**Background**

We supply radio-controlled models to hobby flyers, mostly online. We need a small foam motor glider for parks and sports fields. It leaves the box ready to fly. The owner adds only a transmitter and a charger. Price decides the sale, so this is a cheap product.

**Goals**

- 440 mm span, controlled by throttle, ailerons and elevator.
- Launched by hand: it stalls below 9 m/s.
- About 21 W at full throttle on 7.4 V, with static thrust of at least half its weight.
- Ailerons move at least 15° each way, the elevator at least 20°.
- The owner changes the pack on the field without tools, and the model stays in balance wherever the pack sits in its bay.
- It lands on its belly on grass, power off, without breaking the propeller or its shaft.
- Motor and propeller can be replaced with hand tools.
- 500 m radio range in the 2.4 GHz band.

**Constraints**

- 5,000 a year.
- At most 500 mm long and 120 g ready to fly.
- The wing carries 2.5 N of lift on each half, centred 95 mm from the middle, when pulling out of a dive.
- It takes our two-cell pack: 45 x 12 x 17 mm, 18 g, with an XT30 plug and a balance lead.
- Pulling the pack's plug must cut all power.
- Flown outdoors in dry weather.
- The maker is a model and toy factory with plastics and foam moulding, general machining, wire and sheet work, printing, electronics assembly and hand assembly. It buys motors, fasteners, electrical parts and outside finishing through the usual trade suppliers.

---

Positions are x to the left, y aft from the nose and z up from the belly, in mm.

**1. What the brief asks of the airframe**

- The wing has about 3.2 dm². At 103 g and a lift coefficient of 0.9 it stalls at √(2 × 1.01 / (1.225 × 0.032 × 0.9)) = 7.6 m/s.
- Two halves at 2.5 N make 5 N. That is 6 g at my target mass of 84 g and 5 g at 103 g.
- The bought parts weigh about 38 g, so the foam decides the rest.

**2. A hollow body, because solid foam uses up the mass limit**

All airframe pieces are steam-moulded EPP foam at 150 kg/m³, which survives landings that crack brittle foam. Moulds pay at 5,000 a year; cutting and sanding blocks would not.

A solid pod and boom would be about 390 cm³, or 58 g, and some 47 g with the bays cut out. With 38 g of bought parts, 22 g of wing and about 14 g of tail, boards, wires and glue, that makes 121 g. So the body is two shells with 3.2 mm walls, glued on the centre plane. Ribs, shelves and bridges stand on the walls where something rests. Two 4 mm pegs line the shells up.

**3. One wing through the body, without a spar**

Two wing halves would need a joiner where bending is greatest. One piece pushed through a slot does not. The root is 81 mm long and 8 mm high. At the body's side the moment is 2.5 × (95 − 17) = 195 N mm. Over a section modulus of about 480 mm³ that is 0.4 MPa. The arched section at the aileron's inner end is weaker: 2.5 × (95 − 45) / 270 = 0.5 MPa. A spar would add a part and a gluing step. I leave it out, subject to a load test.

**4. The pack goes under the wing**

The bay under the canopy is the obvious place, but a pack there sits about 90 mm further forward. That moves the balance point 90 × 18/103 = 16 mm, a fifth of the chord. So the pack hangs under the wing on hook-and-loop tape, behind a belly hatch held by magnets.

With the hatch off, the pack stands 7 mm out of the shells, and 10 mm at the finger notches, so it can be gripped. Ledges at y = 126 and 200 stop it. Two dimples under the wing mark balance at 29% of the chord. From the pack's marked place, the stops let balance move 2.0 mm forward or 3.1 mm aft, to about 27 or 33%.

**5. A propeller that may hit the ground**

The 81 mm propeller reaches 14 mm below the belly, so every landing can strike it. A rigid one would load the 1.5 mm shaft. Instead, two blades of glass-filled nylon each swing on a shoulder screw. The shoulder is 2.5 x 3.4 mm and the eye 2.7 mm in bore and 3.1 mm high, so the screw never clamps it. The blades swing only sideways, so grass that drags a blade aft still loads the shaft. Centrifugal force, estimated at 44 N, straightens the blades: 44 / ((5 − 2.7) × 3.1) = 6 MPa across the eye.

A 1205 outrunner drives them directly; a gearbox would add weight and parts.

- Speed: (7.4 − 2.8 × 0.71) × 3,300 = 17,900 rpm.
- Input: 7.4 × 2.8 = 21 W. The shaft gives 0.0075 N m × 1,870 rad/s = 14 W.
- Thrust: an ideal disc of this size gives 1.35 N from 14 W. I count on two thirds, 0.9 N.
- A full pack draws about 3.4 A, against a rating of 4 A.

The motor sits on an injection-moulded plate of glass-filled nylon, glued into the nose 3° right and 2° down. Its screws are reached from the bay, and its plug passes a notch in the plate. The motor should therefore come off with the plate in place. Air enters through the plate and leaves by a slot under the boom.

**6. Two servos for three surfaces**

A servo in each wing would need another servo and longer leads. One central servo with a double arm pulls one aileron rod as it pushes the other. The rods run outward at about 33°, so the aileron horns are turned to match. With ±30° at the arm, the ailerons move 24° up and 17° down. The smaller down travel limits adverse yaw, which matters without a rudder.

The second servo lies in the boom with a straight rod to the elevator. The elevator is one strip through a window in the tail, so one horn moves both halves, 23° up and 22° down.

| | Needed at the surface | Available at rated servo torque, on average over the travel |
|---|---|---|
| Each aileron | air under 5 mN m, hinge 2 | 17 × 30/20 / 2 = 13 mN m |
| Elevator | the same | 17 × 30/23 = 22 mN m |

**7. Hinges and linkages**

A bare foam web would depend on moulding a thin strip evenly. I use two soft 0.05 mm tapes, one below and one in the V-groove, stuck to each other through a 0.8 mm gap so that neither peels easily.

The rods are 0.8 mm spring wire with a Z-bend at the arm. A turned brass connector clamps the other end, so neutral is set after gluing. Horns are moulded nylon. Play of 0.1 mm at each rod end gives 0.2/12 rad, about 1° at the surface.

**8. Boards, wiring and cut-off**

The speed controller lies on a shelf under the canopy, with the receiver on the right wall. Both are FR4 boards on foam tape. Their circuits and firmware aren't in the model yet. The controller's 5 V converter feeds radio and servos, so they stay live when the motor is cut. The XT30 is on a flying lead that comes out of the hatch, and pulling it cuts everything. The receiver has a 31 mm wire aerial, a quarter wave at 2.4 GHz. The elevator lead crosses above the wing on two bridges, clear of the pack.

**Making**

- Body shells, canopy, hatch, wing, tailplane and control surfaces: steam-moulded, with draft on pockets and trailing edges no thinner than 3 mm so that the beads fill them.
- Horns, nose plate and blades: injection-moulded.
- Connectors: turned, cross-drilled, tapped and nickel-plated.
- Rods: cut and bent.
- Boards: placed and reflowed, then sockets and leads soldered into their holes.
- Leaflet with the pack's warnings: printed, and laid in the box.
- Bought: motor, servos, pack, plugs, magnets, tapes and screws.

**Assembly**

1. Glue the elevator servo into the left shell, lay its lead, and close the shells.
2. Push the wing through and glue it. Fit horns and ailerons.
3. Tape the elevator to the tailplane and slide both in from the left.
4. Screw the motor to its plate and glue the plate in.
5. Fit the aileron servo, arms, connectors and rods. Clamp the rods at neutral.
6. Fit the boards and plug them in.
7. Test directions and signal-loss cut-off, and only then fit the blades.
8. Fit magnets, tape, pack, hatch and canopy. Check balance on the dimples.

Canopy and hatch lift off by hand. The glued servos are the hardest items to replace.

**Check against the brief**

| Target | Verdict |
|---|---|
| Span 440 mm | Met |
| Length 500 mm | Met: 448 mm, propeller to fin |
| Mass 120 g | Met by estimate: 38 + 22 + 14 + 29 (body) = 103 g; my own 84 g target is missed |
| Stall below 9 m/s | To be tested; 7.6 m/s estimated |
| 21 W at 7.4 V | To be measured; 21 W rests on an estimated propeller torque |
| Thrust of half the weight | To be tested; 0.9 N against 1.0 N of weight |
| Ailerons 15°, elevator 20° | Met: at least 17° and 22° |
| Wing load | To be tested; about 0.5 MPa, foam strength to be looked up |
| Pack change without tools | Met |
| Balance anywhere in the bay | To be tested; about 27 to 33%, neutral point to be worked out |
| Belly landing | To be tested; shaft load to be worked out first |
| Motor and propeller replaceable | Propeller met; motor to be tested, as its upper screws lie level with the bay's roof and need a ball-end key |
| Pack fits; its plug cuts all power | Met: 74 mm between the stops for 45 mm; no other feed |
| 2.4 GHz, 500 m | Aerial fits the band; radio not drawn yet, range to be tested |
| Owner adds only transmitter and charger | Open: buyer to name the transmitters |
| Dry weather | To be tested: controller's heat in the sun |
| Cheap at 5,000 a year | Not costed; moulds, parts and labour to be priced |

Weak spots that stay open:

- The foam is dense, which costs the missed mass target; a lighter grade that carries the wing must be found.
- There is about 1° of play at the surfaces; the rod ends need closer holes.
- Only the radio's end points limit travel; the receiver must hold the arms to ±30° with any transmitter.
- There is no fuse or pack protection board, so a pack left plugged in keeps draining, though only at 0.1 mA once the converter turns off at 5.6 V. A lithium pack that is shorted, or recharged after running flat, can catch fire, so a printed leaflet in the box tells the owner to unplug it after every flight and never to charge a damaged one, or one too flat to move the servos. The leaflet isn't in the model yet, and it doesn't remove the hazard: the controller's lead needs a fuse, and the buyer must be asked for a protected pack.

design.py (build123d, millimetres) builds the pieces and their assembly, and ends with product, the parts list, where each made piece names the folder of its shop programs. Its other words: bodies: what moves as one, the first standing still; joins: how the copies of a body hold; joints: a tree, each at 0 in the pose drawn; holds_by: the pair that keeps a setting, or hand, or load; loose: taken away before the rest moves; flexible: thin and springy; loops: pins that close a linkage; cables: drawn only; order: each copy with the way it comes from, and how far; show: about six seconds of the product at work; stands: false if it is held, hung or bolted down; flexes: a piece that bends as the hinge; in_place: wound, tied or threaded where it sits; yearly: how many are made in a year; spec: the ratings, loads, sizes and flows of such a product; turn: leaves its place by turning; drives: what moves each axis; balances: it walks, flies, swims or balances. Part 1 of 2:

FILE: design.py
import functools
import math

from build123d import *


# A foam motor glider with throttle, ailerons and elevator.
# x runs along the span to the model's left, y aft from the nose plate, z up from the belly.
LEFT, RIGHT = 1, -1
DATUM = 27  # height of the thrust line and of the hinge lines
DRAFT = 1
ON_FLOOR = (Align.CENTER, Align.CENTER, Align.MIN)
HANGING = (Align.CENTER, Align.CENTER, Align.MAX)

# Fuselage. Rows: station, half width, belly, back, fullness of the section
HULL = [(-2, 9.8, 17.3, 36.7, 2.1), (10, 12.7, 12.5, 41.5, 2.3), (23, 15.3, 8, 46, 2.4), (47, 18.2, 3, 52, 2.5), (76, 19.5, 0, 55, 2.5),
        (105, 19.5, 0, 55.5, 2.5), (133, 18.2, 0, 55, 2.5), (155, 16.8, 1, 53, 2.5), (186, 15, 2, 49, 2.5), (221, 13, 4, 44, 2.4),
        (250, 11.7, 8, 41, 2.4), (282, 10, 11, 39.5, 2.4), (326, 8.5, 14, 39, 2.4), (350, 8.2, 15, 39, 2.4), (382, 7.7, 15.5, 39, 2.4),
        (394, 6.6, 17, 38.5, 2.3), (400, 4.8, 20, 37, 2.2), (403, 2, 25, 34, 2)]
FAIRING = [(335, 1.2, 38.5, 41, 2), (338, 4.6, 36, 45, 2), (344, 7, 34.5, 47.5, 2.1), (356, 7.8, 34, 48.5, 2.2), (380, 7.8, 34, 48.5, 2.2),
           (394, 7.2, 34.5, 48, 2.2), (400, 5.8, 36, 46.5, 2.1), (403.2, 3.4, 38, 44.5, 2)]  # at the foot of the fin
SEAM_LEAN = 2  # the two sides meet in a ridge at the seam
WALL = 3.2
PEGS, PEG_D, PEG_L, PEG_HOLE_DEEP = [(30.5, 12), (326, 21.5)], 4, 4, 4.5  # line the shells up
OUTLET_Y, OUTLET_L, OUTLET_W = 268, 14, 4  # lets the cooling air out under the boom
# Fin. Rows: height, leading edge, trailing edge, half thickness
FIN = [(33, 284, 401, 3), (39, 304, 404, 3), (43, 324, 406, 3), (49, 342, 409, 3), (58, 357, 413, 2.8), (72, 376, 419, 2.5),
       (83, 393, 424, 2.2), (89, 407, 427, 2), (92, 421, 428, 1.7)]
FIN_STEP_Z = 28.5  # behind the fin's nose the seam runs along the right side at this height
FIN_SECTION = [0, 0.5, 0.85, 1, 1]  # share of the thickness, at sixths of the chord's square root; then it tapers to the trailing edge

# Canopy seat, seen from the side
SEAT_Z = 34
SEAT_FRONT = [(7, 45), (11, 41.3), (17, 37), (23, 34.8), (30, SEAT_Z)]
SEAT_REAR = [(82, SEAT_Z), (96, 36), (106, 40.5), (114, 47.5), (119.5, 56), (121, 60)]
CANOPY_EDGE, CANOPY_FRAME_W, CANOPY_FRAME_H = 1.2, 2.4, 0.4  # a raised frame runs round the rim
PIP_D, PIP_H, PIP_FIRST, PIP_PITCH, PIPS, PIP_ABOVE = 1.6, 0.25, 29, 9, 9, 5  # a row of pips along each side, above the seat
TONGUE_LONG, TONGUE_DEEP, REAR_TONGUE_Z, TONGUE_CHAMFER = 7, 3, 40, 0.8  # the canopy's tongues in both ends of the bay
HOLLOW_FRONT, HOLLOW_REAR = 34, 106  # room for plugs and wires in the canopy
MAGNET_D, MAGNET_H, MAGNET_X, MAGNET_Y = 3, 2, 15.3, 76

# Equipment bay under the canopy
BAY_FRONT, BAY_REAR, BAY_W, BAY_LIP, BAY_CORNER, SHELF_Z = 26, 114, 24, 29.5, 8, 17
BRIDGES = [(185, 36.5), (215, 33)]  # carry the elevator servo's lead over the wing

# Battery bay under the wing. The pack hangs on hook-and-loop tape between two ledges, which stop it and carry the hatch's magnets
BATTERY_L, BATTERY_W, BATTERY_H, BATTERY_Y = 45, 12, 17, 160
HOOK_W, HOOK_T, HOOK_L, HOOK_FRONT, LOOP_L = 10, 1, 52, 143, 30
BATTERY_Z = DATUM - 2 * HOOK_T - BATTERY_H
FRONT_STOP, REAR_STOP, LEDGE_L, LEDGE_T = 126, 200, 8, 5
HATCH_Z, HATCH_SLOPE, HATCH_PLAY = 15, 15, 0.15
HATCH_FRONT, HATCH_REAR = FRONT_STOP - LEDGE_L - 1, REAR_STOP + LEDGE_L + 1
HATCH_MAGNETS = [FRONT_STOP - LEDGE_L / 2, REAR_STOP + LEDGE_L / 2]
LUG_L, LUG_H, LUG_TAPER = 5, 3, 10  # the hatch's lugs stand inside the shells' walls
LUGS = [(13.8, FRONT_STOP + LUG_L / 2 + 0.5), (9.9, REAR_STOP - LUG_L / 2 - 0.5)]  # outer face, station
FINGER_R, FINGER_DEEP = 10, 3  # notches by which the hatch is gripped; they mark the middle of the balanced pack

# Wing and tailplane. Rows: distance from the centre, leading edge, trailing edge, height of the section, rise, arch of the underside
SPAN = 440
WING = [(0, 135, 216, 8, 0, 0), (20, 135.3, 215.9, 8, 0, 0), (40, 135.6, 215.7, 7.9, 0, 3.6), (60, 136, 215.5, 7.8, 0, 3.6), (120, 138, 214, 7.2, 0, 3.1),
        (147, 140, 213, 6.8, 0, 2.8), (162, 142, 212, 6.4, 0.8, 2.4), (175, 146, 212, 6, 2.5, 2), (186, 150, 213, 5.6, 5, 1.6), (195, 155, 215, 5.2, 7.8, 1.2),
        (204, 162, 216.5, 4.8, 11, 0.8), (210, 169, 217.5, 4.5, 13.5, 0.5), (215, 178, 218, 4.2, 15.8, 0.2), (218, 187, 218, 4, 17.2, 0),
        (SPAN / 2, 203, 217.5, 3.6, 18.2, 0)]
TAIL = [(0, 339, 382, 4.6, 0, 0), (28, 339.5, 381, 4.5, 0, 0), (44, 340.5, 380.5, 4.4, 0, 0), (56, 342.5, 379.5, 4.3, 0, 0), (64, 346, 379, 4.2, 0, 0),
        (72, 351, 379, 4, 0, 0), (77, 356, 379.5, 3.9, 0, 0), (81, 363, 380, 3.7, 0, 0), (83, 372, 379.5, 3.5, 0, 0)]
TAIL_SETTING = 2.5  # nose down, which trims the model at 10 m/s with the elevator neutral
# Aerofoil: square root of the share of the chord (negative below the nose), share of the height; then its underside's arch
AEROFOIL = [(-0.3, 0), (-0.15, 0.12), (0, 0.35), (0.15, 0.6), (0.3, 0.82), (0.45, 0.97), (0.6, 1), (0.75, 0.85), (0.9, 0.5), (1, 0.2)]
ARCH = [(0.09, 0), (0.2, 0.6), (0.38, 1), (0.58, 0.6), (0.76, 0)]  # share of the chord, share of the arch
TRAILING_EDGE = 3  # the thinnest wall that the beads fill
SLOT_GRIP = 0.1  # the slots are so much tighter all round than the roots
VENT_D, VENT_DEEP, VENT_FIRST, VENT_PITCH = 4, 0.2, 30, 27  # marks of the mould's steam vents
VENT_ROWS = [(0.13, 7), (0.43, 7), (0.68, 7)]  # share of the chord, number a side
TAIL_VENT_FIRST, TAIL_VENT_ROWS = 16, [(0.22, 2)]
BALANCE_X, BALANCE_SHARE = 30, 0.29  # two dimples under the wing, on which the model balances

# Control surfaces: hinged at the foot of a V-groove on two soft tapes, one on the underside and one in the groove
AILERON_X, AILERON_Y, AILERON_L, AILERON_SWEEP = 45.5, 203, 100, 1.5
ELEVATOR_Y, ELEVATOR_L = 370, 116
HINGE_GAP, HINGE_BEVEL, END_GAP = 0.8, 10, 0.8
WINDOW = [(-6, -1), (2, -2.5), (15, -7.5), (15, 8.5), (3, 6.5), (-6, 5.5)]  # the elevator's room in the tail, from its hinge
TAPE_W, TAPE_T, TAPE_UP = 10, 0.05, 3  # up: how far the upper tape climbs each side of the groove

# Horns: pushed through from below, the foot flush with the underside
HORN_H, HORN_T, HORN_ROOT, HORN_TOP = 12, 1.2, 4.8, 4.2
HORN_HOLE, HORN_LAND, HORN_FLARE = 1.7, 0.4, 15  # the hole is waisted, so that the stud rocks in it with 0.1 of play
FOOT_L, FOOT_W, FOOT_T, FOOT_CORNER = 8, 6, 0.8, 2
HORN_AFT, AILERON_HORN_X, HORN_SKEW = 5.5, 5.5, 33

# Pushrods and their connectors
WIRE_D, BEND_R, Z_STRAIGHT, Z_TAIL = 0.8, 1.6, 0.4, 1.6
AILERON_ROD_L, AILERON_ROD_DROOP, ELEVATOR_ROD_L = 87, 17, 74
BARREL_D, BARREL_IN, BARREL_OUT, CROSS_HOLE, CONNECTOR_CHAMFER = 3, 1.7, 2.3, 0.9, 0.25  # in and out: from the cross hole
STUD_D, STUD_PITCH, STUD_L, STUD_THREAD, STUD_PLAY = 1.6, 0.35, 3.7, 2.2, 0.3  # the plain shank runs in the horn
CLAMP_THREAD_DEEP, CLAMP_DRILL_DEEP, CLAMP_DRILL = 2.5, 3.1, 1.25
CLAMP_SCREW_L, NUT_H, NUT_AF = 3, 1.3, 3.2
STAND_OFF = HORN_T / 2 + STUD_PLAY + BARREL_IN

# Servos: origin on the output's axis at the case's floor
SERVO_L, SERVO_W, SERVO_NOSE, SERVO_DECK, SERVO_TOP, SERVO_CORNER = 16.4, 8.6, 5.2, 12.5, 16, 1
SERVO_COVER_L, SERVO_PIN_Y, SERVO_LEAD_Z, SERVO_SCREW_AT = 9.6, 7.5, 2, (3, -3.9)
SPLINE_D, SPLINE_TEETH, SPLINE_TOP, ARM_SCREW_D, ARM_SCREW_L, ARM_THREAD = 3, 20, 18, 1.4, 4, 3.7
ARM_R, ARM_T, ARM_TOP, ARM_HUB, ARM_W, ARM_HOLE, ARM_HOLE_PITCH, ARM_HOLE_CHAMFER = 10, 1, 18.8, 6, 3.2, 0.9, 2.5, 0.25
AILERON_SERVO_Y, AILERON_SERVO_Z = 143, 42
ELEVATOR_SERVO_X, ELEVATOR_SERVO_Y, ELEVATOR_SERVO_Z = -1.5, 304, 28
SERVO_THROW = 30
AILERON_ARM_NEUTRAL, AILERON_ARM_POSE = 0, -13
ELEVATOR_ARM_NEUTRAL, ELEVATOR_ARM_POSE = 20, 32
ARM_MID = ARM_TOP - ARM_T / 2
ELEVATOR_HORN_X = ELEVATOR_SERVO_X + ARM_MID + Z_STRAIGHT / 2 + BEND_R - STAND_OFF

# Nose plate, and the socket that takes its spigot
NOSE_Y, RIGHT_THRUST = 1.5, 3
DOWN_THRUST = 2
PLATE_D, PLATE_T, PLATE_FLOOR, PLATE_ROUND = 21.4, 2.6, 2, 0.4
SPIGOT_D, SPIGOT_BORE, SPIGOT_L, SPIGOT_TAPER, KEY_W, KEY_H, SOCKET_DEEP = 17, 14.4, 3.5, 5, 2.6, 0.9, 4.5
SHAFT_HOLE, AIR_HOLE, AIR_HOLE_R = 4, 2.6, 5.4  # the motor's wires take the lowest air hole
CHIN_W, CHIN_TOP, CHIN_FLOOR, CHIN_L, CHIN_CORNER = 8.6, 5.6, 9.2, 12, 0.8  # air inlet below the axis, which the motor's plug passes

# Outrunner 1205: origin on the mounting face, z forward
MOUNT_CIRCLE, MOUNT_SCREW_D, MOUNT_SCREW_L, MOUNT_HOLE = 9, 2, 4, 2.2
MOUNT_WASHER_D, MOUNT_WASHER_T = 4.5, 0.3  # captive on the screws, which a ball-end key tightens from the bay, to 0.06 N m
BASE_T, BASE_ARM_W, TUBE_D, TUBE_TOP = 2, 3.6, 5.4, 9.4
BELL_D, BELL_WALL, BELL_REAR, BELL_SEAM, BELL_TOP = 15.4, 0.5, 2.3, 9.8, 13
SHAFT_D, SHAFT_REAR, SHAFT_TOP = 1.5, -0.3, 18.4
STATOR_D, STATOR_Z, STATOR_H, TEETH, TOOTH_W, POLES, AIR_GAP = 12, 3.7, 5, 9, 1, 12, 0.2
BEARING_D, BEARING_W, BEARING_RACE, REAR_BEARING_Z, CLIP_T, CLIP_GROOVE = 4, 2, 2.5, 0.7, 0.3, 1.2  # 681X-ZZ

# Blades, each free to swing on a shoulder screw of its own. Rows: radius, leading and trailing edge ahead of the bell, thickness
PROP_D, PROP_PITCH = 81, 70
BLADE_SCREW_R, BLADE_SCREW_D, BLADE_SCREW_L, BLADE_HEAD_D, BLADE_HEAD_H, EYE_D, EYE_H = 4.75, 2, 3, 4.2, 1.6, 5, 3.1
SHOULDER_D, SHOULDER_L, EYE_HOLE = 2.5, 3.4, 2.7  # the moulded eye has play on the shoulder and under the head
BLADE_LAG, BLADE_LEAD = 63, 100  # how far a blade swings before it meets the bell
BLADE = [(6, 2.3, 0.9, 1.5), (8.5, 3, 0.6, 1.5), (12, 4.1, -0.9, 1.3), (18, 4.7, -2.2, 1.1), (26, 4.3, -1.5, 1), (33, 3.8, 0.1, 0.9),
         (38, 3.4, 1.6, 0.9), (PROP_D / 2, 3.2, 2.4, 0.9)]
BLADE_ROOT_W, BLADE_AHEAD = 3, 0.4
BLADE_EDGE = 0.8  # the thinnest wall that glass-filled nylon fills

# Speed controller on the bay's shelf, receiver on a boss of its right wall
ESC_L, ESC_W, ESC_T, ESC_Y, ESC_PAD_T = 36, 20, 1, 48.5, 2
RX_L, RX_W, RX_T, RX_Y, RX_Z, RX_PAD_T, RX_WALL = 28, 17, 1, 94, 26.5, 1, 12.8
BOARD_CORNER, PIN_BELOW, PLUG_GRIP, AERIAL_L, CORE_D = 1, 0.5, 0.02, 31, 0.8
# Sockets: width, depth, height, wall, pins, pitch, pin, hole in the board, the plug's height above the socket
POWER_SOCKET, POWER_BACK = (10.2, 5.2, 9, 0.6, 2, 5, 1.6, 1.8, 8), 4  # XT30, on the controller's lead; the grip behind its shell
MOTOR_SOCKET = (8.44, 3.48, 9.5, 0.45, 3, 2.5, 1, 1.2, 5.5)  # Molex Nano-Fit
MOTOR_PEG_AT, MOTOR_PEG_HOLE, LATCH_W, LATCH_OUT = (1.25, 1.34), 1.3, 4, 4.6  # its keying peg and its latch
BALANCE_SOCKET = (9.9, 5.75, 7, 0.8, 3, 2.5, 0.8, 0.95, 2.8)  # JST XH, on the charger
SIGNAL_SOCKET = (5.5, 3.2, 4.2, 0.45, 3, 1.25, 0.4, 0.5, 1.2)  # Molex PicoBlade
MOTOR_AT, THROTTLE_AT = (2.6, 5.4), (-6.2, 14.5)  # on the controller
POWER_WIRE_D, POWER_HOLE, POWER_PADS = 1.6, 1.15, [(3.4, 16), (8, 16)]  # its battery lead, minus and plus
STOW_X, STOW_Z, POWER_Y, BALANCE_Y = 9.7, 20.6, 141, 148  # the plugs lie beside the pack
RX_SOCKET_PITCH, RX_SOCKET_Y, RX_CHANNELS, AERIAL_AT, AERIAL_HOLE = 6.6, 4, 4, (12, -6.5), 0.6  # on the receiver
RX_SOCKETS = [((k - (RX_CHANNELS - 1) / 2) * RX_SOCKET_PITCH, RX_SOCKET_Y) for k in range(RX_CHANNELS)]

NOSE = Pos(0, NOSE_Y, DATUM) * Rot(0, 0, -RIGHT_THRUST) * Rot(90 + DOWN_THRUST, 0, 0)
MOTOR = NOSE * Pos(0, 0, PLATE_T)
AILERON_SERVO = Pos(0, AILERON_SERVO_Y, AILERON_SERVO_Z)
ELEVATOR_SERVO = Pos(ELEVATOR_SERVO_X, ELEVATOR_SERVO_Y, ELEVATOR_SERVO_Z) * Rot(0, 90, 0)
AILERON_HINGE = {side: Pos(side * AILERON_X, AILERON_Y, DATUM) * Rot(0, 0, -side * AILERON_SWEEP) for side in (LEFT, RIGHT)}
LEVEL_HINGE = Pos(0, ELEVATOR_Y, DATUM)
ELEVATOR_HINGE = LEVEL_HINGE * Rot(TAIL_SETTING, 0, 0)
TAILPLANE = ELEVATOR_HINGE * LEVEL_HINGE.inverse()
AILERON_HORN = {side: Pos(side * AILERON_HORN_X, HORN_AFT) * Rot(0, 0, -side * HORN_SKEW) for side in (LEFT, RIGHT)}
ELEVATOR_HORN = Pos(ELEVATOR_HORN_X, HORN_AFT)
ESC = Pos(0, ESC_Y, SHELF_Z + ESC_PAD_T)
RECEIVER = Location(Plane((RX_PAD_T - RX_WALL, RX_Y, RX_Z), (0, 1, 0), (1, 0, 0)))


# Lofted skins

def eased(rows, count):
    """Rows at even steps, on curves that pass through the given ones and never overshoot them."""
    steps = [math.dist(a[:4], b[:4]) for a, b in zip(rows, rows[1:])]
    rates = [[(v - u) / h for u, v in zip(a, b)] for a, b, h in zip(rows, rows[1:], steps)]
    slopes = [rates[0], *([2 * p * q / (p + q) if p * q > 0 else 0 for p, q in zip(a, b)] for a, b in zip(rates, rates[1:])), rates[-1]]
    out = []
    for i in range(count):
        s, k = i * sum(steps) / (count - 1), 0
        while k < len(steps) - 1 and s > steps[k]:
            s, k = s - steps[k], k + 1
        t, h = s / steps[k], steps[k]
        out.append([(1 + 2 * t) * (1 - t) ** 2 * a + t * (1 - t) ** 2 * h * p + t * t * (3 - 2 * t) * b + t * t * (t - 1) * h * q
                    for a, b, p, q in zip(rows[k], rows[k + 1], slopes[k], slopes[k + 1])])
    return out


def on_hoop(y, half, low, high, full, step, lean):
    """A point of the superellipse, so many tenths of the way from the back to the belly."""
    across, up = math.sin(step * math.pi / 10), math.cos(step * math.pi / 10)
    size = (abs(across) ** full + abs(up) ** full) ** (1 / full)
    x = half * across / size
    return x, y, (low + high) / 2 + ((high - low) / 2 - lean * abs(x)) * up / size


def half_hoop(side, *row):
    """One side's section across the fuselage."""
    lean, pace = math.tan(math.radians(SEAM_LEAN)), row[1] * math.pi / 10
    points = [on_hoop(*row, side * k, lean) for k in range(11)]
    flank = Edge.make_spline(points, [(side * pace, 0, -lean * pace), (-side * pace, 0, -lean * pace)], parameters=list(range(11)), scale=False)
    return Wire([flank, Edge.make_line(points[-1], points[0])])


def back(*row):
    """The upper part of the whole section, without the ridge."""
    points = [on_hoop(*row, k, 0) for k in range(-6, 7)]
    return Wire([Edge.make_spline(points, parameters=list(range(len(points)))), Edge.make_line(points[-1], points[0])])


def inset(y, half, low, high, full, by=WALL, wider=0):
    return y, half - by + wider, low + by, high - by, full


def fin_section(z, lead, trail, half):
    halves = [*(half * share for share in FIN_SECTION), 0.6 * half + 0.2 * TRAILING_EDGE, TRAILING_EDGE / 2]
    last = len(halves) - 1
    points = [(math.copysign(halves[abs(k)], k), lead + (trail - lead) * (k / last) ** 2, z) for k in range(-last, last + 1)]
    return Wire([Edge.make_spline(points, parameters=list(range(len(points)))), Edge.make_line(points[-1], points[0])])


def aerofoil(x, lead, trail, thick, rise, arch, grown=0):
    lead, chord, thick, base = lead - grown, trail - lead + 2 * grown, thick + 2 * grown, DATUM + rise - grown
    blunt = TRAILING_EDGE + 2 * grown - AEROFOIL[-1][1] * thick
    points = [(x, lead + chord * s * s, base + thick * h + blunt * max(s - 0.5, 0) ** 2 * 4) for s, h in AEROFOIL]
    ends = [(0, 2 * AEROFOIL[0][0] * chord, 0), (0, 2 * chord, 4 * blunt - 3.2 * thick)]
    heel = (x, lead + chord, base)
    skin = Edge.make_spline(points, ends, parameters=[s for s, _ in AEROFOIL], scale=False)
    below = [(x, lead + chord * share, base + arch * h) for share, h in ARCH]
    underside = Edge.make_spline(below, [(0, chord, 0)] * 2, parameters=[share for share, _ in ARCH], scale=False)
    return Wire([skin, Edge.make_line(points[-1], heel), Edge.make_line(heel, below[-1]), underside.reversed()])


def both_sides(rows, count):
    half = eased(rows, count)
    return [(-r[0], *r[1:]) for r in half[:0:-1]] + half


HULL_ROWS, WING_ROWS, TAIL_ROWS, BLADE_ROWS = eased(HULL, 56), both_sides(WING, 30), both_sides(TAIL, 16), eased(BLADE, 15)


@functools.cache
def wing_skin():
    return Solid.make_loft([aerofoil(*row) for row in WING_ROWS])


@functools.cache
def tail_skin():
    return Solid.make_loft([aerofoil(*row) for row in TAIL_ROWS])


@functools.cache
def hull_side(side):
    with BuildPart(mode=Mode.PRIVATE) as hull:
        for rows in (HULL_ROWS, eased(FAIRING, 22)):
            add(Solid.make_loft([half_hoop(side, *row) for row in rows]))
    return hull.part


# The fuselage's hollows

def root_slot(root, reach=24):
    """The through slot for a root section, drafted from the centre plane to both sides."""
    flare = reach * math.tan(math.radians(DRAFT / 2))
    return Solid.make_loft([aerofoil(x, *root[1:], grown=flare * bool(x) - SLOT_GRIP) for x in (-reach, 0, reach)], ruled=True)


@functools.cache
def seat(below=0, half=30, top=110):
    """All that lies above the canopy's seat, or above a face so far below it."""
    line = Wire([Edge.make_spline([*map(Vector, SEAT_FRONT)], [Vector(1, -1), Vector(1, 0)]), Edge.make_line(SEAT_FRONT[-1], SEAT_REAR[0]),
                 Edge.make_spline([*map(Vector, SEAT_REAR)], [Vector(1, 0), Vector(1, 3)])])
    if below:
        line = Edge.make_spline([line @ (k / 30) + (line % (k / 30)).rotate(Axis.Z, -90) * below for k in range(31)])
    front, rear = line @ 0, line @ 1
    with BuildPart(mode=Mode.PRIVATE) as room:
        with BuildSketch(Plane.YZ):
            with BuildLine():
                add(line)
                Polyline(rear, (rear.X, top), (front.X, top), front)
            make_face()
        extrude(amount=half, both=True)
    return room.part


def bay_outline(z):
    """The bay's opening at that height: round in front, nearly square behind."""
    grown = (z - BAY_LIP) * math.tan(math.radians(DRAFT))
    with BuildSketch(Plane.XY.offset(z), mode=Mode.PRIVATE) as outline:
        with Locations((0, (BAY_FRONT + BAY_REAR) / 2)):
            Rectangle(BAY_W + 2 * grown, BAY_REAR - BAY_FRONT + 2 * grown)
        fillet(outline.vertices().group_by(Axis.Y)[0], BAY_CORNER + grown)
        fillet(outline.vertices().group_by(Axis.Y)[-1], 3 + grown)
    return outline.sketch


def pocket(plane, y0, y1, width, corner, height):
    """A drafted pocket whose floor lies on the plane, from y0 to y1."""
    with BuildPart(mode=Mode.PRIVATE) as room:
        with BuildSketch(plane):
            with Locations((0, (y0 + y1) / 2)):
                RectangleRounded(width, y1 - y0, corner)
        extrude(amount=abs(height), dir=plane.z_dir * math.copysign(1, height), taper=-DRAFT)
    return room.part


def servo_pocket(place, height):
    return pocket(Plane(place), -SERVO_NOSE + SLOT_GRIP, SERVO_L - SERVO_NOSE - SLOT_GRIP, SERVO_W - 2 * SLOT_GRIP, SERVO_CORNER, height)


@functools.cache
def bay_core():
    with BuildPart() as core:
        add(seat())
        extrude(bay_outline(BAY_LIP), amount=60, taper=-DRAFT)
        with Locations(*[(side * MAGNET_X, MAGNET_Y, SEAT_Z - MAGNET_H) for side in (LEFT, RIGHT)]):
            Cylinder(MAGNET_D / 2, 2 * MAGNET_H, align=ON_FLOOR)
    return core.part


def rib(side, x, y0, y1, z0, z1):
    """A drafted block that stands from the shell's wall to x from the centre plane."""
    with BuildPart(mode=Mode.PRIVATE) as block:
        with BuildSketch(Plane.YZ.offset(side * x)):
            with Locations(((y0 + y1) / 2, (z0 + z1) / 2)):
                Rectangle(y1 - y0, z1 - z0)
        extrude(amount=BAY_W, dir=(side, 0, 0), taper=-DRAFT)
    return block.part


def pegs(length):
    """They stand on the left shell and point to the right."""
    tip = PEG_D / 2 - length * math.tan(math.radians(2 * DRAFT))
    return [Solid.make_cone(PEG_D / 2, tip, length, Plane((0, *at), z_dir=(RIGHT, 0, 0))) for at in PEGS]


@functools.cache
def hull_inside(side, past=0.2):
    """One side of the room in pod and boom; it reaches a little past the centre plane."""
    rows = [inset(*row, wider=past) for row in HULL_ROWS if row[0] < ELEVATOR_SERVO_Y + 10]
    return Pos(-side * past, 0, 0) * Solid.make_loft([half_hoop(side, *row) for row in rows])


@functools.cache
def shell_room(side):
    """A shell's inside, less its deck, shelves, ledges, bridges and bosses."""
    rear, (peg_y, _) = ELEVATOR_SERVO_Y - SERVO_NOSE + 0.5, PEGS[0]
    servo_front = AILERON_SERVO_Y - SERVO_NOSE
    with BuildPart(mode=Mode.PRIVATE) as room:
        add(hull_inside(side))
        add(rib(side, -1, NOSE_Y + SOCKET_DEEP + WALL / 2, rear, -1, 60), mode=Mode.INTERSECT)
        add(seat(WALL), mode=Mode.SUBTRACT)
        for x, *span in [(-1, peg_y - PEG_D / 2 - WALL, peg_y + PEG_D / 2 + WALL, 0, SHELF_Z - 1),  # the front peg's boss
                         (-1, BAY_FRONT - 2, ESC_Y + ESC_L / 2 - 1, SHELF_Z - WALL, SHELF_Z),  # the controller's shelf
                         (RX_WALL, MAGNET_Y - 4.5, MAGNET_Y + 4.5, SEAT_Z - MAGNET_H - WALL, SEAT_Z),  # the magnet's boss
                         (-1, BAY_REAR - 2, BAY_REAR + WALL + 1, AILERON_SERVO_Z - 1, 60),  # the lip behind the opening
                         (-1, servo_front - 2, servo_front + SERVO_L + 2, AILERON_SERVO_Z - WALL, AILERON_SERVO_Z + 1),  # the servo's shelf
                         *[(-1, y - LEDGE_L / 2, y + LEDGE_L / 2, HATCH_Z - 1, HATCH_Z + LEDGE_T) for y in HATCH_MAGNETS],  # the pack's stops
                         *[(-1, y - WALL / 2, y + WALL / 2, z, z + WALL) for y, z in BRIDGES],
                         (-1, FIN[0][1] - WALL - 1, rear + 1, FIN_STEP_Z + 1, 60)]:  # under the fin's foot
            add(rib(side, x, *span), mode=Mode.SUBTRACT)
        if side == RIGHT:
            add(rib(side, RX_WALL, RX_Y - RX_L / 2 + 1, RX_Y + RX_L / 2 - 1, RX_Z - RX_W / 2, SEAT_Z - 1), mode=Mode.SUBTRACT)
        with Locations((0, OUTLET_Y, 0)):
            Box(OUTLET_W, OUTLET_L, DATUM, align=ON_FLOOR)
    return room.part


def hatch_notch(play=0, deep=30):
    """The hatch's place in the belly, seen from the side; its ends slope, and it is drafted to both sides."""
    run, front, rear = deep * math.tan(math.radians(HATCH_SLOPE)), HATCH_FRONT + play, HATCH_REAR - play
    with BuildPart(mode=Mode.PRIVATE) as notch:
        with BuildSketch(Plane.YZ):
            Polygon((front - run, HATCH_Z - deep), (rear + run, HATCH_Z - deep), (rear, HATCH_Z), (front, HATCH_Z), align=None)
        extrude(amount=deep, both=True, taper=-DRAFT)
    return notch.part


@functools.cache
def belly_opening():
    with BuildPart(mode=Mode.PRIVATE) as opening:
        with BuildSketch(Plane.YZ):
            with Locations((BATTERY_Y, HATCH_Z + FINGER_DEEP - FINGER_R)):
                Circle(FINGER_R)
        extrude(amount=BAY_W, both=True, taper=-DRAFT)
        add(hatch_notch())
    return opening.part


def hatch_magnet_seats(way):
    """In the ledges (way = 1) or in the hatch (-1)."""
    return [Solid.make_cylinder(MAGNET_D / 2, MAGNET_H + 0.5, Plane((0, y, HATCH_Z + way * MAGNET_H), z_dir=(0, 0, -way))) for y in HATCH_MAGNETS]


def spigot(length):
    """The nose plate's keyed spigot, pointing aft from the nose."""
    with BuildPart(mode=Mode.PRIVATE) as cone:
        Cone(SPIGOT_D / 2 - length * math.tan(math.radians(SPIGOT_TAPER)), SPIGOT_D / 2, length, align=HANGING)
        with BuildSketch():
            with Locations((0, SPIGOT_D / 2 + KEY_H)):
                Rectangle(KEY_W, 4, align=(Align.CENTER, Align.MAX))
        extrude(amount=length, dir=(0, 0, -1), taper=SPIGOT_TAPER)
    return cone.part


@functools.cache
def nose_core():
    with BuildPart() as core:
        with Locations(NOSE):
            Cone(PLATE_D * 0.7, PLATE_D, 30, align=ON_FLOOR)
            add(spigot(SOCKET_DEEP))
            Cone(SPIGOT_BORE / 2 - 0.2, SPIGOT_BORE / 2, SOCKET_DEEP + WALL, align=HANGING)  # lets air, wires and a hex key through
        with BuildSketch(Plane.XZ.offset(-CHIN_L)):
            with Locations((0, DATUM - CHIN_FLOOR)):
                RectangleRounded(CHIN_W, CHIN_FLOOR - 2, CHIN_CORNER, align=(Align.CENTER, Align.MIN))
        extrude(amount=CHIN_L + 1, taper=-DRAFT / 2)
    return core.part


@functools.cache
def tail_window():
    with BuildPart(mode=Mode.PRIVATE) as room:
        with BuildSketch(Plane.YZ) as window:
            Polygon(*WINDOW, align=None)
            fillet(window.vertices(), 1.5)
        extrude(amount=12, both=True, taper=-DRAFT)
    return ELEVATOR_HINGE * room.part


def fin_step():
    """The seam steps round the fin, which belongs to the left shell."""
    return rib(LEFT, -BAY_W / 2, FIN[0][1] - 1, FIN[-1][2] + 2, FIN_STEP_Z, FIN[-1][0] + 2)


@functools.cache
def shell_outside(side):
    """One side of pod and boom with its slots, still solid."""
    with BuildPart(mode=Mode.PRIVATE) as body:
        add(hull_side(side))
        if side == LEFT:
            add(hull_side(RIGHT) & fin_step())
            add(Solid.make_loft([fin_section(*row) for row in eased(FIN, 18)]))
        else:
            add(fin_step(), mode=Mode.SUBTRACT)
        for slot in (root_slot(WING[0]), TAILPLANE * root_slot(TAIL[0]), tail_window(), belly_opening()):
            add(slot, mode=Mode.SUBTRACT)
    return body.part


def side_cores():
    return nose_core(), bay_core(), servo_pocket(AILERON_SERVO, FIN[-1][0])


# Foam pieces

def make_left_fuselage():
    with BuildPart() as shell:
        add(shell_outside(LEFT))
        for room in (shell_room(LEFT), servo_pocket(ELEVATOR_SERVO, SERVO_DECK), *side_cores(), *hatch_magnet_seats(1)):
            add(room, mode=Mode.SUBTRACT)
        add(pegs(PEG_L))
    return shell.part


def make_right_fuselage():
    with BuildPart() as shell:
        add(shell_outside(RIGHT))
        for room in (shell_room(RIGHT), servo_pocket(ELEVATOR_SERVO, SERVO_DECK), *side_cores(), *hatch_magnet_seats(1), *pegs(PEG_HOLE_DEEP)):
            add(room, mode=Mode.SUBTRACT)
    return shell.part


@functools.cache
def hatch_outside():
    with BuildPart(mode=Mode.PRIVATE) as belly:
        add(hull_side(LEFT))
        add(hatch_notch(HATCH_PLAY), mode=Mode.INTERSECT)
        mirror(about=Plane.YZ)
    return belly.part


def hatch_hollow():
    """The trough, less the posts under the magnets and the feet of the lugs."""
    top, post = Plane.XY.offset(HATCH_Z + 1), MAGNET_D + 2 * WALL
    with BuildPart(mode=Mode.PRIVATE) as room:
        add(hull_inside(LEFT))
        with Locations((0, (HATCH_FRONT + HATCH_REAR) / 2, 0)):
            Box(BAY_W, HATCH_REAR - HATCH_FRONT + 2 * LEDGE_L, HATCH_Z + 0.5, align=(Align.MIN, Align.CENTER, Align.MIN), mode=Mode.INTERSECT)
        for y0, y1 in ((FRONT_STOP - 3 * LEDGE_L, FRONT_STOP), (REAR_STOP, REAR_STOP + 3 * LEDGE_L)):
            add(pocket(top, y0, y1, post, 1.5, -HATCH_Z), mode=Mode.SUBTRACT)
        for x, y in LUGS:
            add(pocket(top.shift_origin((x, 0, HATCH_Z + 1)), y - LUG_L / 2, y + LUG_L / 2, 2 * WALL, 1, -HATCH_Z), mode=Mode.SUBTRACT)
        mirror(about=Plane.YZ)
    return room.part


def hatch_lugs():
    with BuildPart(mode=Mode.PRIVATE) as lugs:
        with BuildSketch(Plane.XY.offset(HATCH_Z)):
            with Locations(*[(side * (x - WALL / 2), y) for x, y in LUGS for side in (LEFT, RIGHT)]):
                RectangleRounded(WALL, LUG_L, 1)
        extrude(amount=LUG_H, taper=LUG_TAPER)
    return lugs.part


def make_hatch():
    with BuildPart() as hatch:
        add(hatch_outside())
        add(hatch_hollow(), mode=Mode.SUBTRACT)
        add(hatch_lugs())
        add(hatch_magnet_seats(-1), mode=Mode.SUBTRACT)
    return hatch.part


@functools.cache
def canopy_back(by):
    """The hull's back ahead of the wing, so far under its skin."""
    return Solid.make_loft([back(*inset(*row, by=by)) for row in HULL_ROWS if row[0] < WING[0][1]])


def largest_face(shape):
    return shape.faces().sort_by(SortBy.AREA)[-1]


def ball_cap(skin, ray, across, high):
    """A ball that stands out of the skin by high, or sinks into it if that is negative, where the ray first meets it."""
    radius = (across ** 2 / 4 + high ** 2) / (2 * abs(high))
    point, normal = skin.find_intersection_points(ray)[0]
    centre = point + normal * (high - math.copysign(radius, high))
    ball = Location(Plane(centre, x_dir=normal * math.copysign(1, -high), z_dir=normal.cross(Vector(0, 1, 0)))) * Solid.make_sphere(radius)
    return ball if high < 0 else ball & Solid.make_cylinder(across, 2 * high, Plane(point - normal * 0.8 * high, z_dir=normal))


def canopy_pips():
    skin, pips = largest_face(canopy_back(CANOPY_FRAME_H)), []
    for y in (PIP_FIRST + k * PIP_PITCH for k in range(PIPS)):
        rim, _ = seat().find_intersection_points(Axis((0, y, 0), (0, 0, 1)))[0]
        pips += [ball_cap(skin, Axis((side * BAY_W, y, rim.Z + PIP_ABOVE), (-side, 0, 0)), PIP_D, PIP_H) for side in (LEFT, RIGHT)]
    return pips


@functools.cache
def canopy_dome():
    with BuildPart() as dome:
        add(canopy_back(0))
        add(seat(), mode=Mode.INTERSECT)
        fillet(largest_face(dome).edges(), CANOPY_EDGE)
        add(seat(-CANOPY_FRAME_W) - canopy_back(CANOPY_FRAME_H), mode=Mode.SUBTRACT)
        add(canopy_pips())
    return dome.part


def canopy_tongue(z, high, y0, y1):
    """It fills the bay's opening from y0 to y1, down to z."""
    with BuildPart(mode=Mode.PRIVATE) as tongue:
        extrude(bay_outline(z), amount=high, taper=-DRAFT)
        chamfer(tongue.edges().group_by(Axis.Z)[0], TONGUE_CHAMFER)
        with BuildSketch(Plane.XY.offset(z)):
            with Locations((0, (y0 + y1) / 2)):
                Rectangle(2 * BAY_W, y1 - y0)
        extrude(amount=high, taper=-DRAFT, mode=Mode.INTERSECT)
    return tongue.part


def canopy_tongues():
    return [canopy_tongue(SEAT_Z - TONGUE_DEEP, 2 * TONGUE_DEEP, BAY_FRONT - 1, BAY_FRONT + TONGUE_LONG),
            canopy_tongue(REAR_TONGUE_Z, 3 * TONGUE_DEEP, HOLLOW_REAR - 2, BAY_REAR + 1)]


def canopy_hollows():
    magnets = [(side * MAGNET_X, MAGNET_Y) for side in (LEFT, RIGHT)]
    with BuildPart(mode=Mode.PRIVATE) as hollows:
        add(canopy_back(WALL + CANOPY_FRAME_H))
        add(pocket(Plane.XY.offset(2 * DATUM), HOLLOW_FRONT, HOLLOW_REAR, 2 * BAY_W, 4, SEAT_Z - 1 - 2 * DATUM), mode=Mode.INTERSECT)
        with Locations((0, 0, SEAT_Z - 2)), Locations(*magnets):
            Cone(MAGNET_D / 2 + WALL, MAGNET_D / 2 + WALL + 0.5, BAY_W, align=ON_FLOOR, mode=Mode.SUBTRACT)
        with Locations((0, 0, SEAT_Z + MAGNET_H)), Locations(*magnets):
            Cylinder(MAGNET_D / 2, MAGNET_H + 1, align=HANGING)
    return hollows.part


def make_canopy():
    with BuildPart() as canopy:
        add(canopy_dome())
        add(canopy_tongues())
        add(canopy_hollows(), mode=Mode.SUBTRACT)
    return canopy.part


def flap_room(x0, x1, way, high=12, long=25):
    """All behind a hinge's bevel: way = 1 is the flap's, -1 the fixed surface's."""
    slope = way * math.tan(math.radians(HINGE_BEVEL))
    with BuildPart(mode=Mode.PRIVATE) as room:
        with BuildSketch(Plane.YZ.offset(x0)):
            Polygon((way * HINGE_GAP / 2 - slope, -1), (long, -1), (long, high), (way * HINGE_GAP / 2 + slope * high, high), align=None)
        extrude(amount=x1 - x0)
    return room.part


def horn_room():
    """The slit for a horn's blade and the recess for its foot."""
    with BuildPart(mode=Mode.PRIVATE) as room:
        with BuildSketch(Plane.XY.offset(FOOT_T)):
            RectangleRounded(FOOT_W, FOOT_L, FOOT_CORNER)
        extrude(amount=-2 * FOOT_T)
        Box(HORN_T, HORN_ROOT, HORN_H / 2, align=ON_FLOOR)
    return room.part


def vent_marks(skin, rows, first, lines):
    top, marks = largest_face(skin), []
    for share, count in lines:
        for x in (first + k * VENT_PITCH for k in range(count)):
            _, lead, trail, *_ = min(rows, key=lambda row: abs(row[0] - x))
            marks += [ball_cap(top, Axis((side * x, lead + share * (trail - lead), 2 * DATUM), (0, 0, -1)), VENT_D, -VENT_DEEP) for side in (LEFT, RIGHT)]
    return marks


def balance_marks():
    _, lead, trail, *_ = WING[0]
    return [ball_cap(wing_skin(), Axis((side * BALANCE_X, lead + BALANCE_SHARE * (trail - lead), 0), (0, 0, 1)), VENT_D, -2 * VENT_DEEP) for side in (LEFT, RIGHT)]


def make_wing():
    with BuildPart() as wing:
        add(wing_skin())
        with Locations(AILERON_HINGE[LEFT]):
            add(flap_room(-END_GAP, AILERON_L + END_GAP, -1), mode=Mode.SUBTRACT)
        with Locations(AILERON_HINGE[RIGHT]):
            add(flap_room(-AILERON_L - END_GAP, END_GAP, -1), mode=Mode.SUBTRACT)
        add(vent_marks(wing_skin(), WING_ROWS, VENT_FIRST, VENT_ROWS) + balance_marks(), mode=Mode.SUBTRACT)
    return wing.part


@functools.cache
def make_left_aileron():
    with BuildPart() as aileron:
        with Locations(AILERON_HINGE[LEFT].inverse()):
            add(wing_skin())
        add(flap_room(0, AILERON_L, 1), mode=Mode.INTERSECT)
        with Locations(AILERON_HORN[LEFT]):
            add(horn_room(), mode=Mode.SUBTRACT)
    return aileron.part


def make_right_aileron():
    with BuildPart() as aileron:
        mirror(make_left_aileron(), about=Plane.YZ)
    return aileron.part


def make_tailplane():
    with BuildPart() as tailplane:
        add(tail_skin())
        with Locations(LEVEL_HINGE):
            add(flap_room(-ELEVATOR_L / 2 - END_GAP, ELEVATOR_L / 2 + END_GAP, -1), mode=Mode.SUBTRACT)
        add(vent_marks(tail_skin(), TAIL_ROWS, TAIL_VENT_FIRST, TAIL_VENT_ROWS), mode=Mode.SUBTRACT)
    return tailplane.part


def make_elevator():
    with BuildPart() as elevator:
        with Locations(LEVEL_HINGE.inverse()):
            add(tail_skin())
        add(flap_room(-ELEVATOR_L / 2, ELEVATOR_L / 2, 1), mode=Mode.INTERSECT)
        with Locations(ELEVATOR_HORN):
            add(horn_room(), mode=Mode.SUBTRACT)
    return elevator.part


# Linkages

def make_horn():
    with BuildPart() as horn:
        with BuildSketch():
            RectangleRounded(FOOT_W, FOOT_L, FOOT_CORNER)
        extrude(amount=FOOT_T)
        with BuildSketch(Plane.YZ):
            Polygon((-HORN_ROOT / 2, 0), (HORN_ROOT / 2, 0), (HORN_TOP / 2, HORN_H), (-HORN_TOP / 2, HORN_H), align=None)
            with Locations((0, HORN_H)):
                Circle(HORN_TOP / 2)
                Circle(HORN_HOLE / 2, mode=Mode.SUBTRACT)
        extrude(amount=HORN_T / 2, both=True)
        for side in (LEFT, RIGHT):
            with Locations(Plane((side * HORN_LAND / 2, 0, HORN_H), z_dir=(side, 0, 0))):
                Cone(HORN_HOLE / 2, HORN_HOLE / 2 + HORN_T * math.tan(math.radians(HORN_FLARE)), HORN_T, align=ON_FLOOR, mode=Mode.SUBTRACT)
    return horn.part


def pushrod(length, droop):
    """Wire with a Z-bend about the origin; its long leg runs along x and droops."""
    with BuildPart() as rod:
        with BuildLine(Plane.XZ) as path:
            tail = Line((-BEND_R - Z_TAIL, -BEND_R - Z_STRAIGHT / 2), (-BEND_R, -BEND_R - Z_STRAIGHT / 2))
            lower = JernArc(tail @ 1, tail % 1, BEND_R, 90)
            rise = Line(lower @ 1, (0, Z_STRAIGHT / 2))
            upper = JernArc(rise @ 1, (0, 1), BEND_R, -90 - droop)
            Line(upper @ 1, upper @ 1 + upper % 1 * length)
        with BuildSketch(Plane((-BEND_R - Z_TAIL, 0, -BEND_R - Z_STRAIGHT / 2), z_dir=(1, 0, 0))):
            Circle(WIRE_D / 2)
        sweep(path=path.wire())
    return rod.part


def make_aileron_rod():
    return pushrod(AILERON_ROD_L, AILERON_ROD_DROOP)


def make_elevator_rod():
    return pushrod(ELEVATOR_ROD_L, 0)


def make_connector():
    """The rod passes along x; the stud points to -z, the clamp screw comes from +z."""
    with BuildPart() as connector:
        with Locations((0, 0, -BARREL_IN)):
            Cylinder(BARREL_D / 2, BARREL_IN + BARREL_OUT, align=ON_FLOOR)
            Cylinder(STUD_D / 2, STUD_L, align=HANGING)
        ends = connector.edges().filter_by(GeomType.CIRCLE).group_by(Axis.Z)
        chamfer(ends[0] + ends[-1], CONNECTOR_CHAMFER)
        with Locations((0, 0, BARREL_OUT)):
            Cylinder(STUD_D / 2, CLAMP_THREAD_DEEP, align=HANGING, mode=Mode.SUBTRACT)
            Cylinder(CLAMP_DRILL / 2, CLAMP_DRILL_DEEP, align=HANGING, mode=Mode.SUBTRACT)
        Cylinder(CROSS_HOLE / 2, 2 * BARREL_D, rotation=(0, 90, 0), mode=Mode.SUBTRACT)
    return connector.part


def tape(length, angle):
    """Both tapes of a hinge, which stick to each other in its gap, folded as far as the surface is deflected"""
    slope, foot = math.tan(math.radians(HINGE_BEVEL)), HINGE_GAP / 2
    top = foot + slope * TAPE_UP
    half = [(TAPE_W / 2, -TAPE_T), (TAPE_W / 2, 0), (foot, 0), (top, TAPE_UP), (top - TAPE_T, TAPE_UP), (foot - TAPE_T, TAPE_T)]
    fold = TAPE_T * math.tan(math.radians(angle / 2))
    with BuildPart() as strips:
        with BuildSketch(Plane.YZ):
            Polygon((fold, -TAPE_T), *[Vector(p).rotate(Axis.Z, angle) for p in half], (-fold, TAPE_T), *[(-y, z) for y, z in half[::-1]], align=None)
        extrude(amount=length / 2, both=True)
    return strips.part


def make_left_tape():
    return tape(AILERON_L, LEFT_LINK.pose)


def make_right_tape():
    return tape(AILERON_L, RIGHT_LINK.pose)


def make_elevator_tape():
    return tape(ELEVATOR_L, ELEVATOR_LINK.pose)


# Nose plate and propeller

def chin_notch():
    """Open at the plate's rim, so that the motor's wires are laid in with their plug on."""
    with BuildPart(mode=Mode.PRIVATE) as notch:
        with BuildSketch(Plane.XY.offset(PLATE_T)):
            with Locations((0, -CHIN_TOP)):
                RectangleRounded(CHIN_W, PLATE_D / 2, CHIN_CORNER, align=(Align.CENTER, Align.MAX))
        extrude(amount=PLATE_T + SPIGOT_L, dir=(0, 0, -1), taper=-DRAFT)
    return notch.part


def make_nose_plate():
    with BuildPart() as plate:
        Cone(PLATE_D / 2, PLATE_D / 2 - PLATE_T * math.tan(math.radians(DRAFT)), PLATE_T, align=ON_FLOOR)
        fillet(plate.edges().group_by(Axis.Z)[-1], PLATE_ROUND)
        add(spigot(SPIGOT_L))
        with BuildSketch(Plane.XY.offset(PLATE_T - PLATE_FLOOR)):
            Circle(SPIGOT_BORE / 2)
        extrude(amount=PLATE_T + SPIGOT_L, dir=(0, 0, -1), taper=-DRAFT, mode=Mode.SUBTRACT)
        fillet(plate.faces().filter_by(Plane.XY).sort_by(Axis.Z)[-2].edges(), PLATE_ROUND)
        with BuildSketch():
            Circle(SHAFT_HOLE / 2)
            with PolarLocations(MOUNT_CIRCLE / 2, 4, 45):
                Circle(MOUNT_HOLE / 2)
            with PolarLocations(AIR_HOLE_R, 4):
                Circle(AIR_HOLE / 2)
        extrude(amount=PLATE_T, mode=Mode.SUBTRACT)
        add(chin_notch(), mode=Mode.SUBTRACT)
    return plate.part


def blade_chord(r, lead, trail):
    """Leading and trailing edge as (y, z): the chord lies on the propeller's helix."""
    wide = max((lead - trail) * 2 * math.pi * r / PROP_PITCH, BLADE_ROOT_W)
    ahead = BLADE_ROOT_W / 2 + BLADE_AHEAD * (wide - BLADE_ROOT_W)
    return (ahead, lead), (ahead - wide, trail)


def blade_section(r, lead, trail, thick):
    (y0, z0), (y1, z1) = blade_chord(r, lead, trail)
    at = lambda share, up: (r - BLADE_SCREW_R, y0 + share * (y1 - y0), z0 + share * (z1 - z0) + up)
    edge, crown = BLADE_EDGE / 2, thick - BLADE_EDGE
    back = [at(0, edge), at(0.35, edge + 0.8 * crown), at(0.7, edge + 0.55 * crown), at(1, edge)]
    face = [at(1, -edge), at(0.7, -edge - 0.12 * crown), at(0.35, -edge - 0.2 * crown), at(0, -edge)]
    return Wire([Edge.make_spline(back, parameters=[0, 1, 2, 3]), Edge.make_line(back[-1], face[0]),
                 Edge.make_spline(face, parameters=[0, 1, 2, 3]), Edge.make_line(face[-1], back[0])])


def make_blade():
    with BuildPart() as blade:
        add(Solid.make_loft([blade_section(*row) for row in BLADE_ROWS]))
        Cylinder(EYE_D / 2, EYE_H, align=ON_FLOOR, rotation=(0, 0, 180))
        Cylinder(EYE_HOLE / 2, EYE_H, align=ON_FLOOR, mode=Mode.SUBTRACT)
    return blade.part


# The motor, bought as a unit

def ring(outer, inner, height):
    with BuildPart() as part:
        with BuildSketch():
            Circle(outer / 2)
            Circle(inner / 2, mode=Mode.SUBTRACT)
        extrude(amount=height)
    return part.part


def make_motor_base():
    with BuildPart() as base:
        with BuildSketch():
            for angle in (45, -45):
                SlotCenterToCenter(MOUNT_CIRCLE, BASE_ARM_W, rotation=angle)
            with PolarLocations(MOUNT_CIRCLE / 2, 4, 45):
                Circle(MOUNT_SCREW_D / 2, mode=Mode.SUBTRACT)
        extrude(amount=BASE_T)
        Cylinder(TUBE_D / 2, TUBE_TOP, align=ON_FLOOR)
        Cylinder(BEARING_D / 2 - 0.4, TUBE_TOP, align=ON_FLOOR, mode=Mode.SUBTRACT)
        Cylinder(BEARING_D / 2, REAR_BEARING_Z + BEARING_W, align=ON_FLOOR, mode=Mode.SUBTRACT)
        with Locations((0, 0, TUBE_TOP)):
            Cylinder(BEARING_D / 2, BEARING_W, align=HANGING, mode=Mode.SUBTRACT)
    return base.part


def make_motor_stator():
    with BuildPart() as stator:
        with BuildSketch():
            Circle(STATOR_D / 2)
            Circle(STATOR_D / 2 - 0.5, mode=Mode.SUBTRACT)
            with PolarLocations(STATOR_D / 2, TEETH, 180 / TEETH):
                Rectangle(2, 0.9, mode=Mode.SUBTRACT)
            with PolarLocations(0, TEETH):
                Rectangle(STATOR_D / 2 - 0.3, TOOTH_W, align=(Align.MIN, Align.CENTER))
            Circle(TUBE_D / 2 + 0.6)
            Circle(TUBE_D / 2, mode=Mode.SUBTRACT)
        extrude(amount=STATOR_H)
    return stator.part


def make_motor_coil():
    with BuildPart() as coil:
        with BuildSketch(Plane.YZ.offset(TUBE_D / 2 + 0.7)):
            with Locations((0, STATOR_H / 2)):
                RectangleRounded(TOOTH_W + 1.1, STATOR_H + 1.4, 0.9)
                Rectangle(TOOTH_W, STATOR_H, mode=Mode.SUBTRACT)
        extrude(amount=(STATOR_D - TUBE_D) / 2 - 1.4)
    return coil.part


def make_motor_magnet():
    with BuildPart() as magnet:
        with BuildSketch(Plane.XZ):
            with Locations((STATOR_D / 2 + AIR_GAP, 0)):
                Rectangle((BELL_D - STATOR_D) / 2 - BELL_WALL - AIR_GAP, STATOR_H, align=Align.MIN)
        revolve(axis=Axis.Z, revolution_arc=0.8 * 360 / POLES)
    return magnet.part


def make_motor_ring():
    return ring(BELL_D, BELL_D - 2 * BELL_WALL, BELL_SEAM - BELL_REAR)

def make_motor_cap():
    with BuildPart() as cap:
        Cylinder(BELL_D / 2, BELL_TOP - BELL_SEAM, align=ON_FLOOR)
        chamfer(cap.edges().group_by(Axis.Z)[-1], 0.6)
        chamfer(cap.edges().group_by(Axis.Z)[0], 0.25)
        add(Pos(0, 0, -0.8) * ring(BELL_D - 2 * BELL_WALL, STATOR_D + 1, 0.8))
        Cylinder(BEARING_RACE / 2, BELL_SEAM - TUBE_TOP, align=HANGING)
        with BuildSketch():
            with PolarLocations(BLADE_SCREW_R, 2):
                Circle(BLADE_SCREW_D / 2)
            for angle in (65, 115):
                with PolarLocations(BLADE_SCREW_R, 2, angle):
                    Circle(1.4)  # cooling holes
            Circle(SHAFT_D / 2)
        extrude(amount=BELL_TOP, both=True, mode=Mode.SUBTRACT)
    return cap.part


def make_motor_shaft():
    with BuildPart() as shaft:
        with Locations((0, 0, SHAFT_REAR)):
            Cylinder(SHAFT_D / 2, SHAFT_TOP - SHAFT_REAR, align=ON_FLOOR)
        chamfer(shaft.edges().filter_by(GeomType.CIRCLE), 0.15)
        add(Pos(0, 0, REAR_BEARING_Z - CLIP_T) * ring(BEARING_D, CLIP_GROOVE, CLIP_T), mode=Mode.SUBTRACT)
    return shaft.part


def make_motor_clip():
    with BuildPart() as clip:
        add(ring(BEARING_RACE, CLIP_GROOVE, CLIP_T))
        Box(BEARING_D, 0.8 * CLIP_GROOVE, 2 * CLIP_T, align=(Align.MIN, Align.CENTER, Align.CENTER), mode=Mode.SUBTRACT)
    return clip.part


def make_bearing_outer():
    return ring(BEARING_D, BEARING_RACE + 0.1, BEARING_W)


def make_bearing_inner():
    return ring(BEARING_RACE, SHAFT_D, BEARING_W)


# The servos, bought as units with their arms

def make_servo_case():
    with BuildPart() as case:
        with BuildSketch():
            with Locations((0, SERVO_L / 2 - SERVO_NOSE)):
                RectangleRounded(SERVO_W, SERVO_L, SERVO_CORNER)
        extrude(amount=SERVO_DECK)
        with BuildSketch(Plane.XY.offset(SERVO_DECK)):
            with Locations((0, SERVO_COVER_L / 2 - SERVO_NOSE)):
                RectangleRounded(SERVO_W, SERVO_COVER_L, SERVO_CORNER)
            with Locations((0, SERVO_COVER_L - SERVO_NOSE - 0.6)):
                Circle(SERVO_W / 4)
        extrude(amount=SERVO_TOP - SERVO_DECK)
        fillet(case.edges().group_by(Axis.Z)[-1], 0.3)
        add(Pos(0, SERVO_PIN_Y + 1, SERVO_DECK) * ring(2.8, 1.2, 0.5))  # boss of the first gear's pin
        with BuildSketch(Plane.XY.offset(3.5), Plane.XY.offset(SERVO_DECK - 2.5)):  # seams of floor and lid
            with Locations((0, SERVO_L / 2 - SERVO_NOSE)):
                Rectangle(SERVO_W + 1, SERVO_L + 1)
                RectangleRounded(SERVO_W - 0.3, SERVO_L - 0.3, SERVO_CORNER, mode=Mode.SUBTRACT)
        extrude(amount=0.2, mode=Mode.SUBTRACT)
        with Locations((0, 0, SERVO_TOP)):
            Cylinder(SPLINE_D / 2 + 0.05, 2, align=HANGING, mode=Mode.SUBTRACT)
            with Locations(*[(side * SERVO_SCREW_AT[0], SERVO_SCREW_AT[1]) for side in (LEFT, RIGHT)]):
                CounterBoreHole(0.4, 0.8, 0.5, 6)
        with Locations((0, -SERVO_NOSE, SERVO_LEAD_Z)):
            Box(3, 2, 1.2, mode=Mode.SUBTRACT)  # where the lead leaves
    return case.part


def make_servo_case_screw():
    with BuildPart() as screw:
        Cylinder(0.75, 0.5, align=ON_FLOOR)
        Cylinder(0.4, 5, align=HANGING)
        with Locations((0, 0, 0.5)):
            Box(2, 0.2, 0.4, mode=Mode.SUBTRACT)
    return screw.part


def spline_outline():
    return Polygon(*[Vector(SPLINE_D / 2 - 0.15 * (k % 2), 0).rotate(Axis.Z, k * 180 / SPLINE_TEETH) for k in range(2 * SPLINE_TEETH)], align=None)


def make_servo_output():
    with BuildPart() as output:
        with Locations((0, 0, SERVO_TOP - 2)):
            Cylinder(SPLINE_D / 2, 2.2, align=ON_FLOOR)
        with BuildSketch(Plane.XY.offset(SERVO_TOP)):
            spline_outline()
        extrude(amount=SPLINE_TOP - SERVO_TOP)
        with Locations((0, 0, SPLINE_TOP)):
            Cylinder(ARM_SCREW_D / 2, ARM_THREAD, align=HANGING, mode=Mode.SUBTRACT)
    return output.part


def servo_arm(ends):
    with BuildPart() as arm:
        with Locations((0, 0, ARM_TOP)):
            Cylinder(ARM_HUB / 2, ARM_TOP - SERVO_TOP - 0.3, align=HANGING)
        with BuildSketch(Plane.XY.offset(ARM_TOP)):
            with PolarLocations(0, ends):
                Polygon((0, -0.6 * ARM_W), (ARM_R, -ARM_W / 2), (ARM_R, ARM_W / 2), (0, 0.6 * ARM_W), align=None)
            with PolarLocations(ARM_R, ends):
                Circle(ARM_W / 2)
            for k in range(3):
                with PolarLocations(ARM_R - k * ARM_HOLE_PITCH, ends):
                    Circle(ARM_HOLE / 2, mode=Mode.SUBTRACT)
        extrude(amount=-ARM_T)
        chamfer(arm.edges().filter_by(GeomType.CIRCLE).filter_by(lambda rim: rim.radius < ARM_HOLE), ARM_HOLE_CHAMFER)
        with BuildSketch(Plane.XY.offset(SPLINE_TOP)):
            spline_outline()
        extrude(amount=SERVO_TOP - SPLINE_TOP, mode=Mode.SUBTRACT)
        Cylinder(ARM_SCREW_D / 2 + 0.05, 2 * ARM_TOP, align=ON_FLOOR, mode=Mode.SUBTRACT)
    return arm.part


def make_aileron_arm():
    return servo_arm(2)


def make_elevator_arm():
    return servo_arm(1)


# Boards, sockets and battery

def pin_places(kind):
    _, _, _, _, pins, pitch, *_ = kind
    return [((k - (pins - 1) / 2) * pitch, 0) for k in range(pins)]


def board(width, length, thick, sockets):
    with BuildPart() as bare:
        with BuildSketch():
            RectangleRounded(width, length, BOARD_CORNER)
            for kind, at in sockets:
                with Locations(at), Locations(*pin_places(kind)):
                    Circle(kind[7] / 2, mode=Mode.SUBTRACT)
        extrude(amount=thick)
    return bare.part


def make_speed_controller():
    with BuildPart() as controller:
        add(board(ESC_W, ESC_L, ESC_T, [(MOTOR_SOCKET, MOTOR_AT), (SIGNAL_SOCKET, THROTTLE_AT)]))
        with Locations(MOTOR_AT), Locations(MOTOR_PEG_AT):
            Hole(MOTOR_PEG_HOLE / 2)
        with Locations(*POWER_PADS):
            Hole(POWER_HOLE / 2)
    return controller.part


def make_receiver():
    with BuildPart() as receiver:
        add(board(RX_L, RX_W, RX_T, [(SIGNAL_SOCKET, at) for at in RX_SOCKETS]))
        with Locations(AERIAL_AT):
            Hole(AERIAL_HOLE / 2)
    return receiver.part


def keyed_mouth(kind, grip=0):
    """The socket's opening: two corners are cut, so that the plug goes in one way only."""
    width, depth, _, wall, *_ = kind
    x, y, cut = width / 2 - wall + grip, depth / 2 - wall + grip, depth / 5
    return Polygon((-x, -y), (x, -y), (x, y - cut), (x - cut, y), (cut - x, y), (-x, y - cut), align=None)


def socket_shell(kind):
    width, depth, height, wall, *_ = kind
    with BuildPart(mode=Mode.PRIVATE) as shell:
        Box(width, depth, height, align=ON_FLOOR)
        with BuildSketch(Plane.XY.offset(height / 3)):
            keyed_mouth(kind)
        extrude(amount=height, mode=Mode.SUBTRACT)
    return shell.part


def upright_socket(kind):
    with BuildPart() as socket:
        add(socket_shell(kind))
        with Locations(*pin_places(kind)):
            Cylinder(kind[6] / 2, ESC_T + PIN_BELOW, align=HANGING)
    return socket.part


LYING = Pos(0, 0.3, SIGNAL_SOCKET[1] / 2) * Rot(-90, 0, 0)  # an angled socket's shell, from its pins


def make_receiver_socket():
    with BuildPart() as socket:
        with Locations(LYING):
            add(socket_shell(SIGNAL_SOCKET))
        Box(SIGNAL_SOCKET[0], 1.4, SIGNAL_SOCKET[1], align=ON_FLOOR)
        with Locations(*pin_places(SIGNAL_SOCKET)):
            Cylinder(SIGNAL_SOCKET[6] / 2, RX_T + PIN_BELOW, align=HANGING)
    return socket.part


def plug(kind):
    """In its socket's coordinates."""
    width, depth, height, wall, _, pitch, *_, proud = kind
    with BuildPart() as body:
        with BuildSketch(Plane.XY.offset(height / 3)):
            keyed_mouth(kind, PLUG_GRIP)
        extrude(amount=height * 2 / 3)
        with Locations((0, 0, height)):
            Box(width - wall, depth - wall, proud, align=ON_FLOOR)
        with Locations((0, 0, height + proud)), Locations(*pin_places(kind)):
            Hole(min(pitch * 0.36, 1), proud)
    return body.part
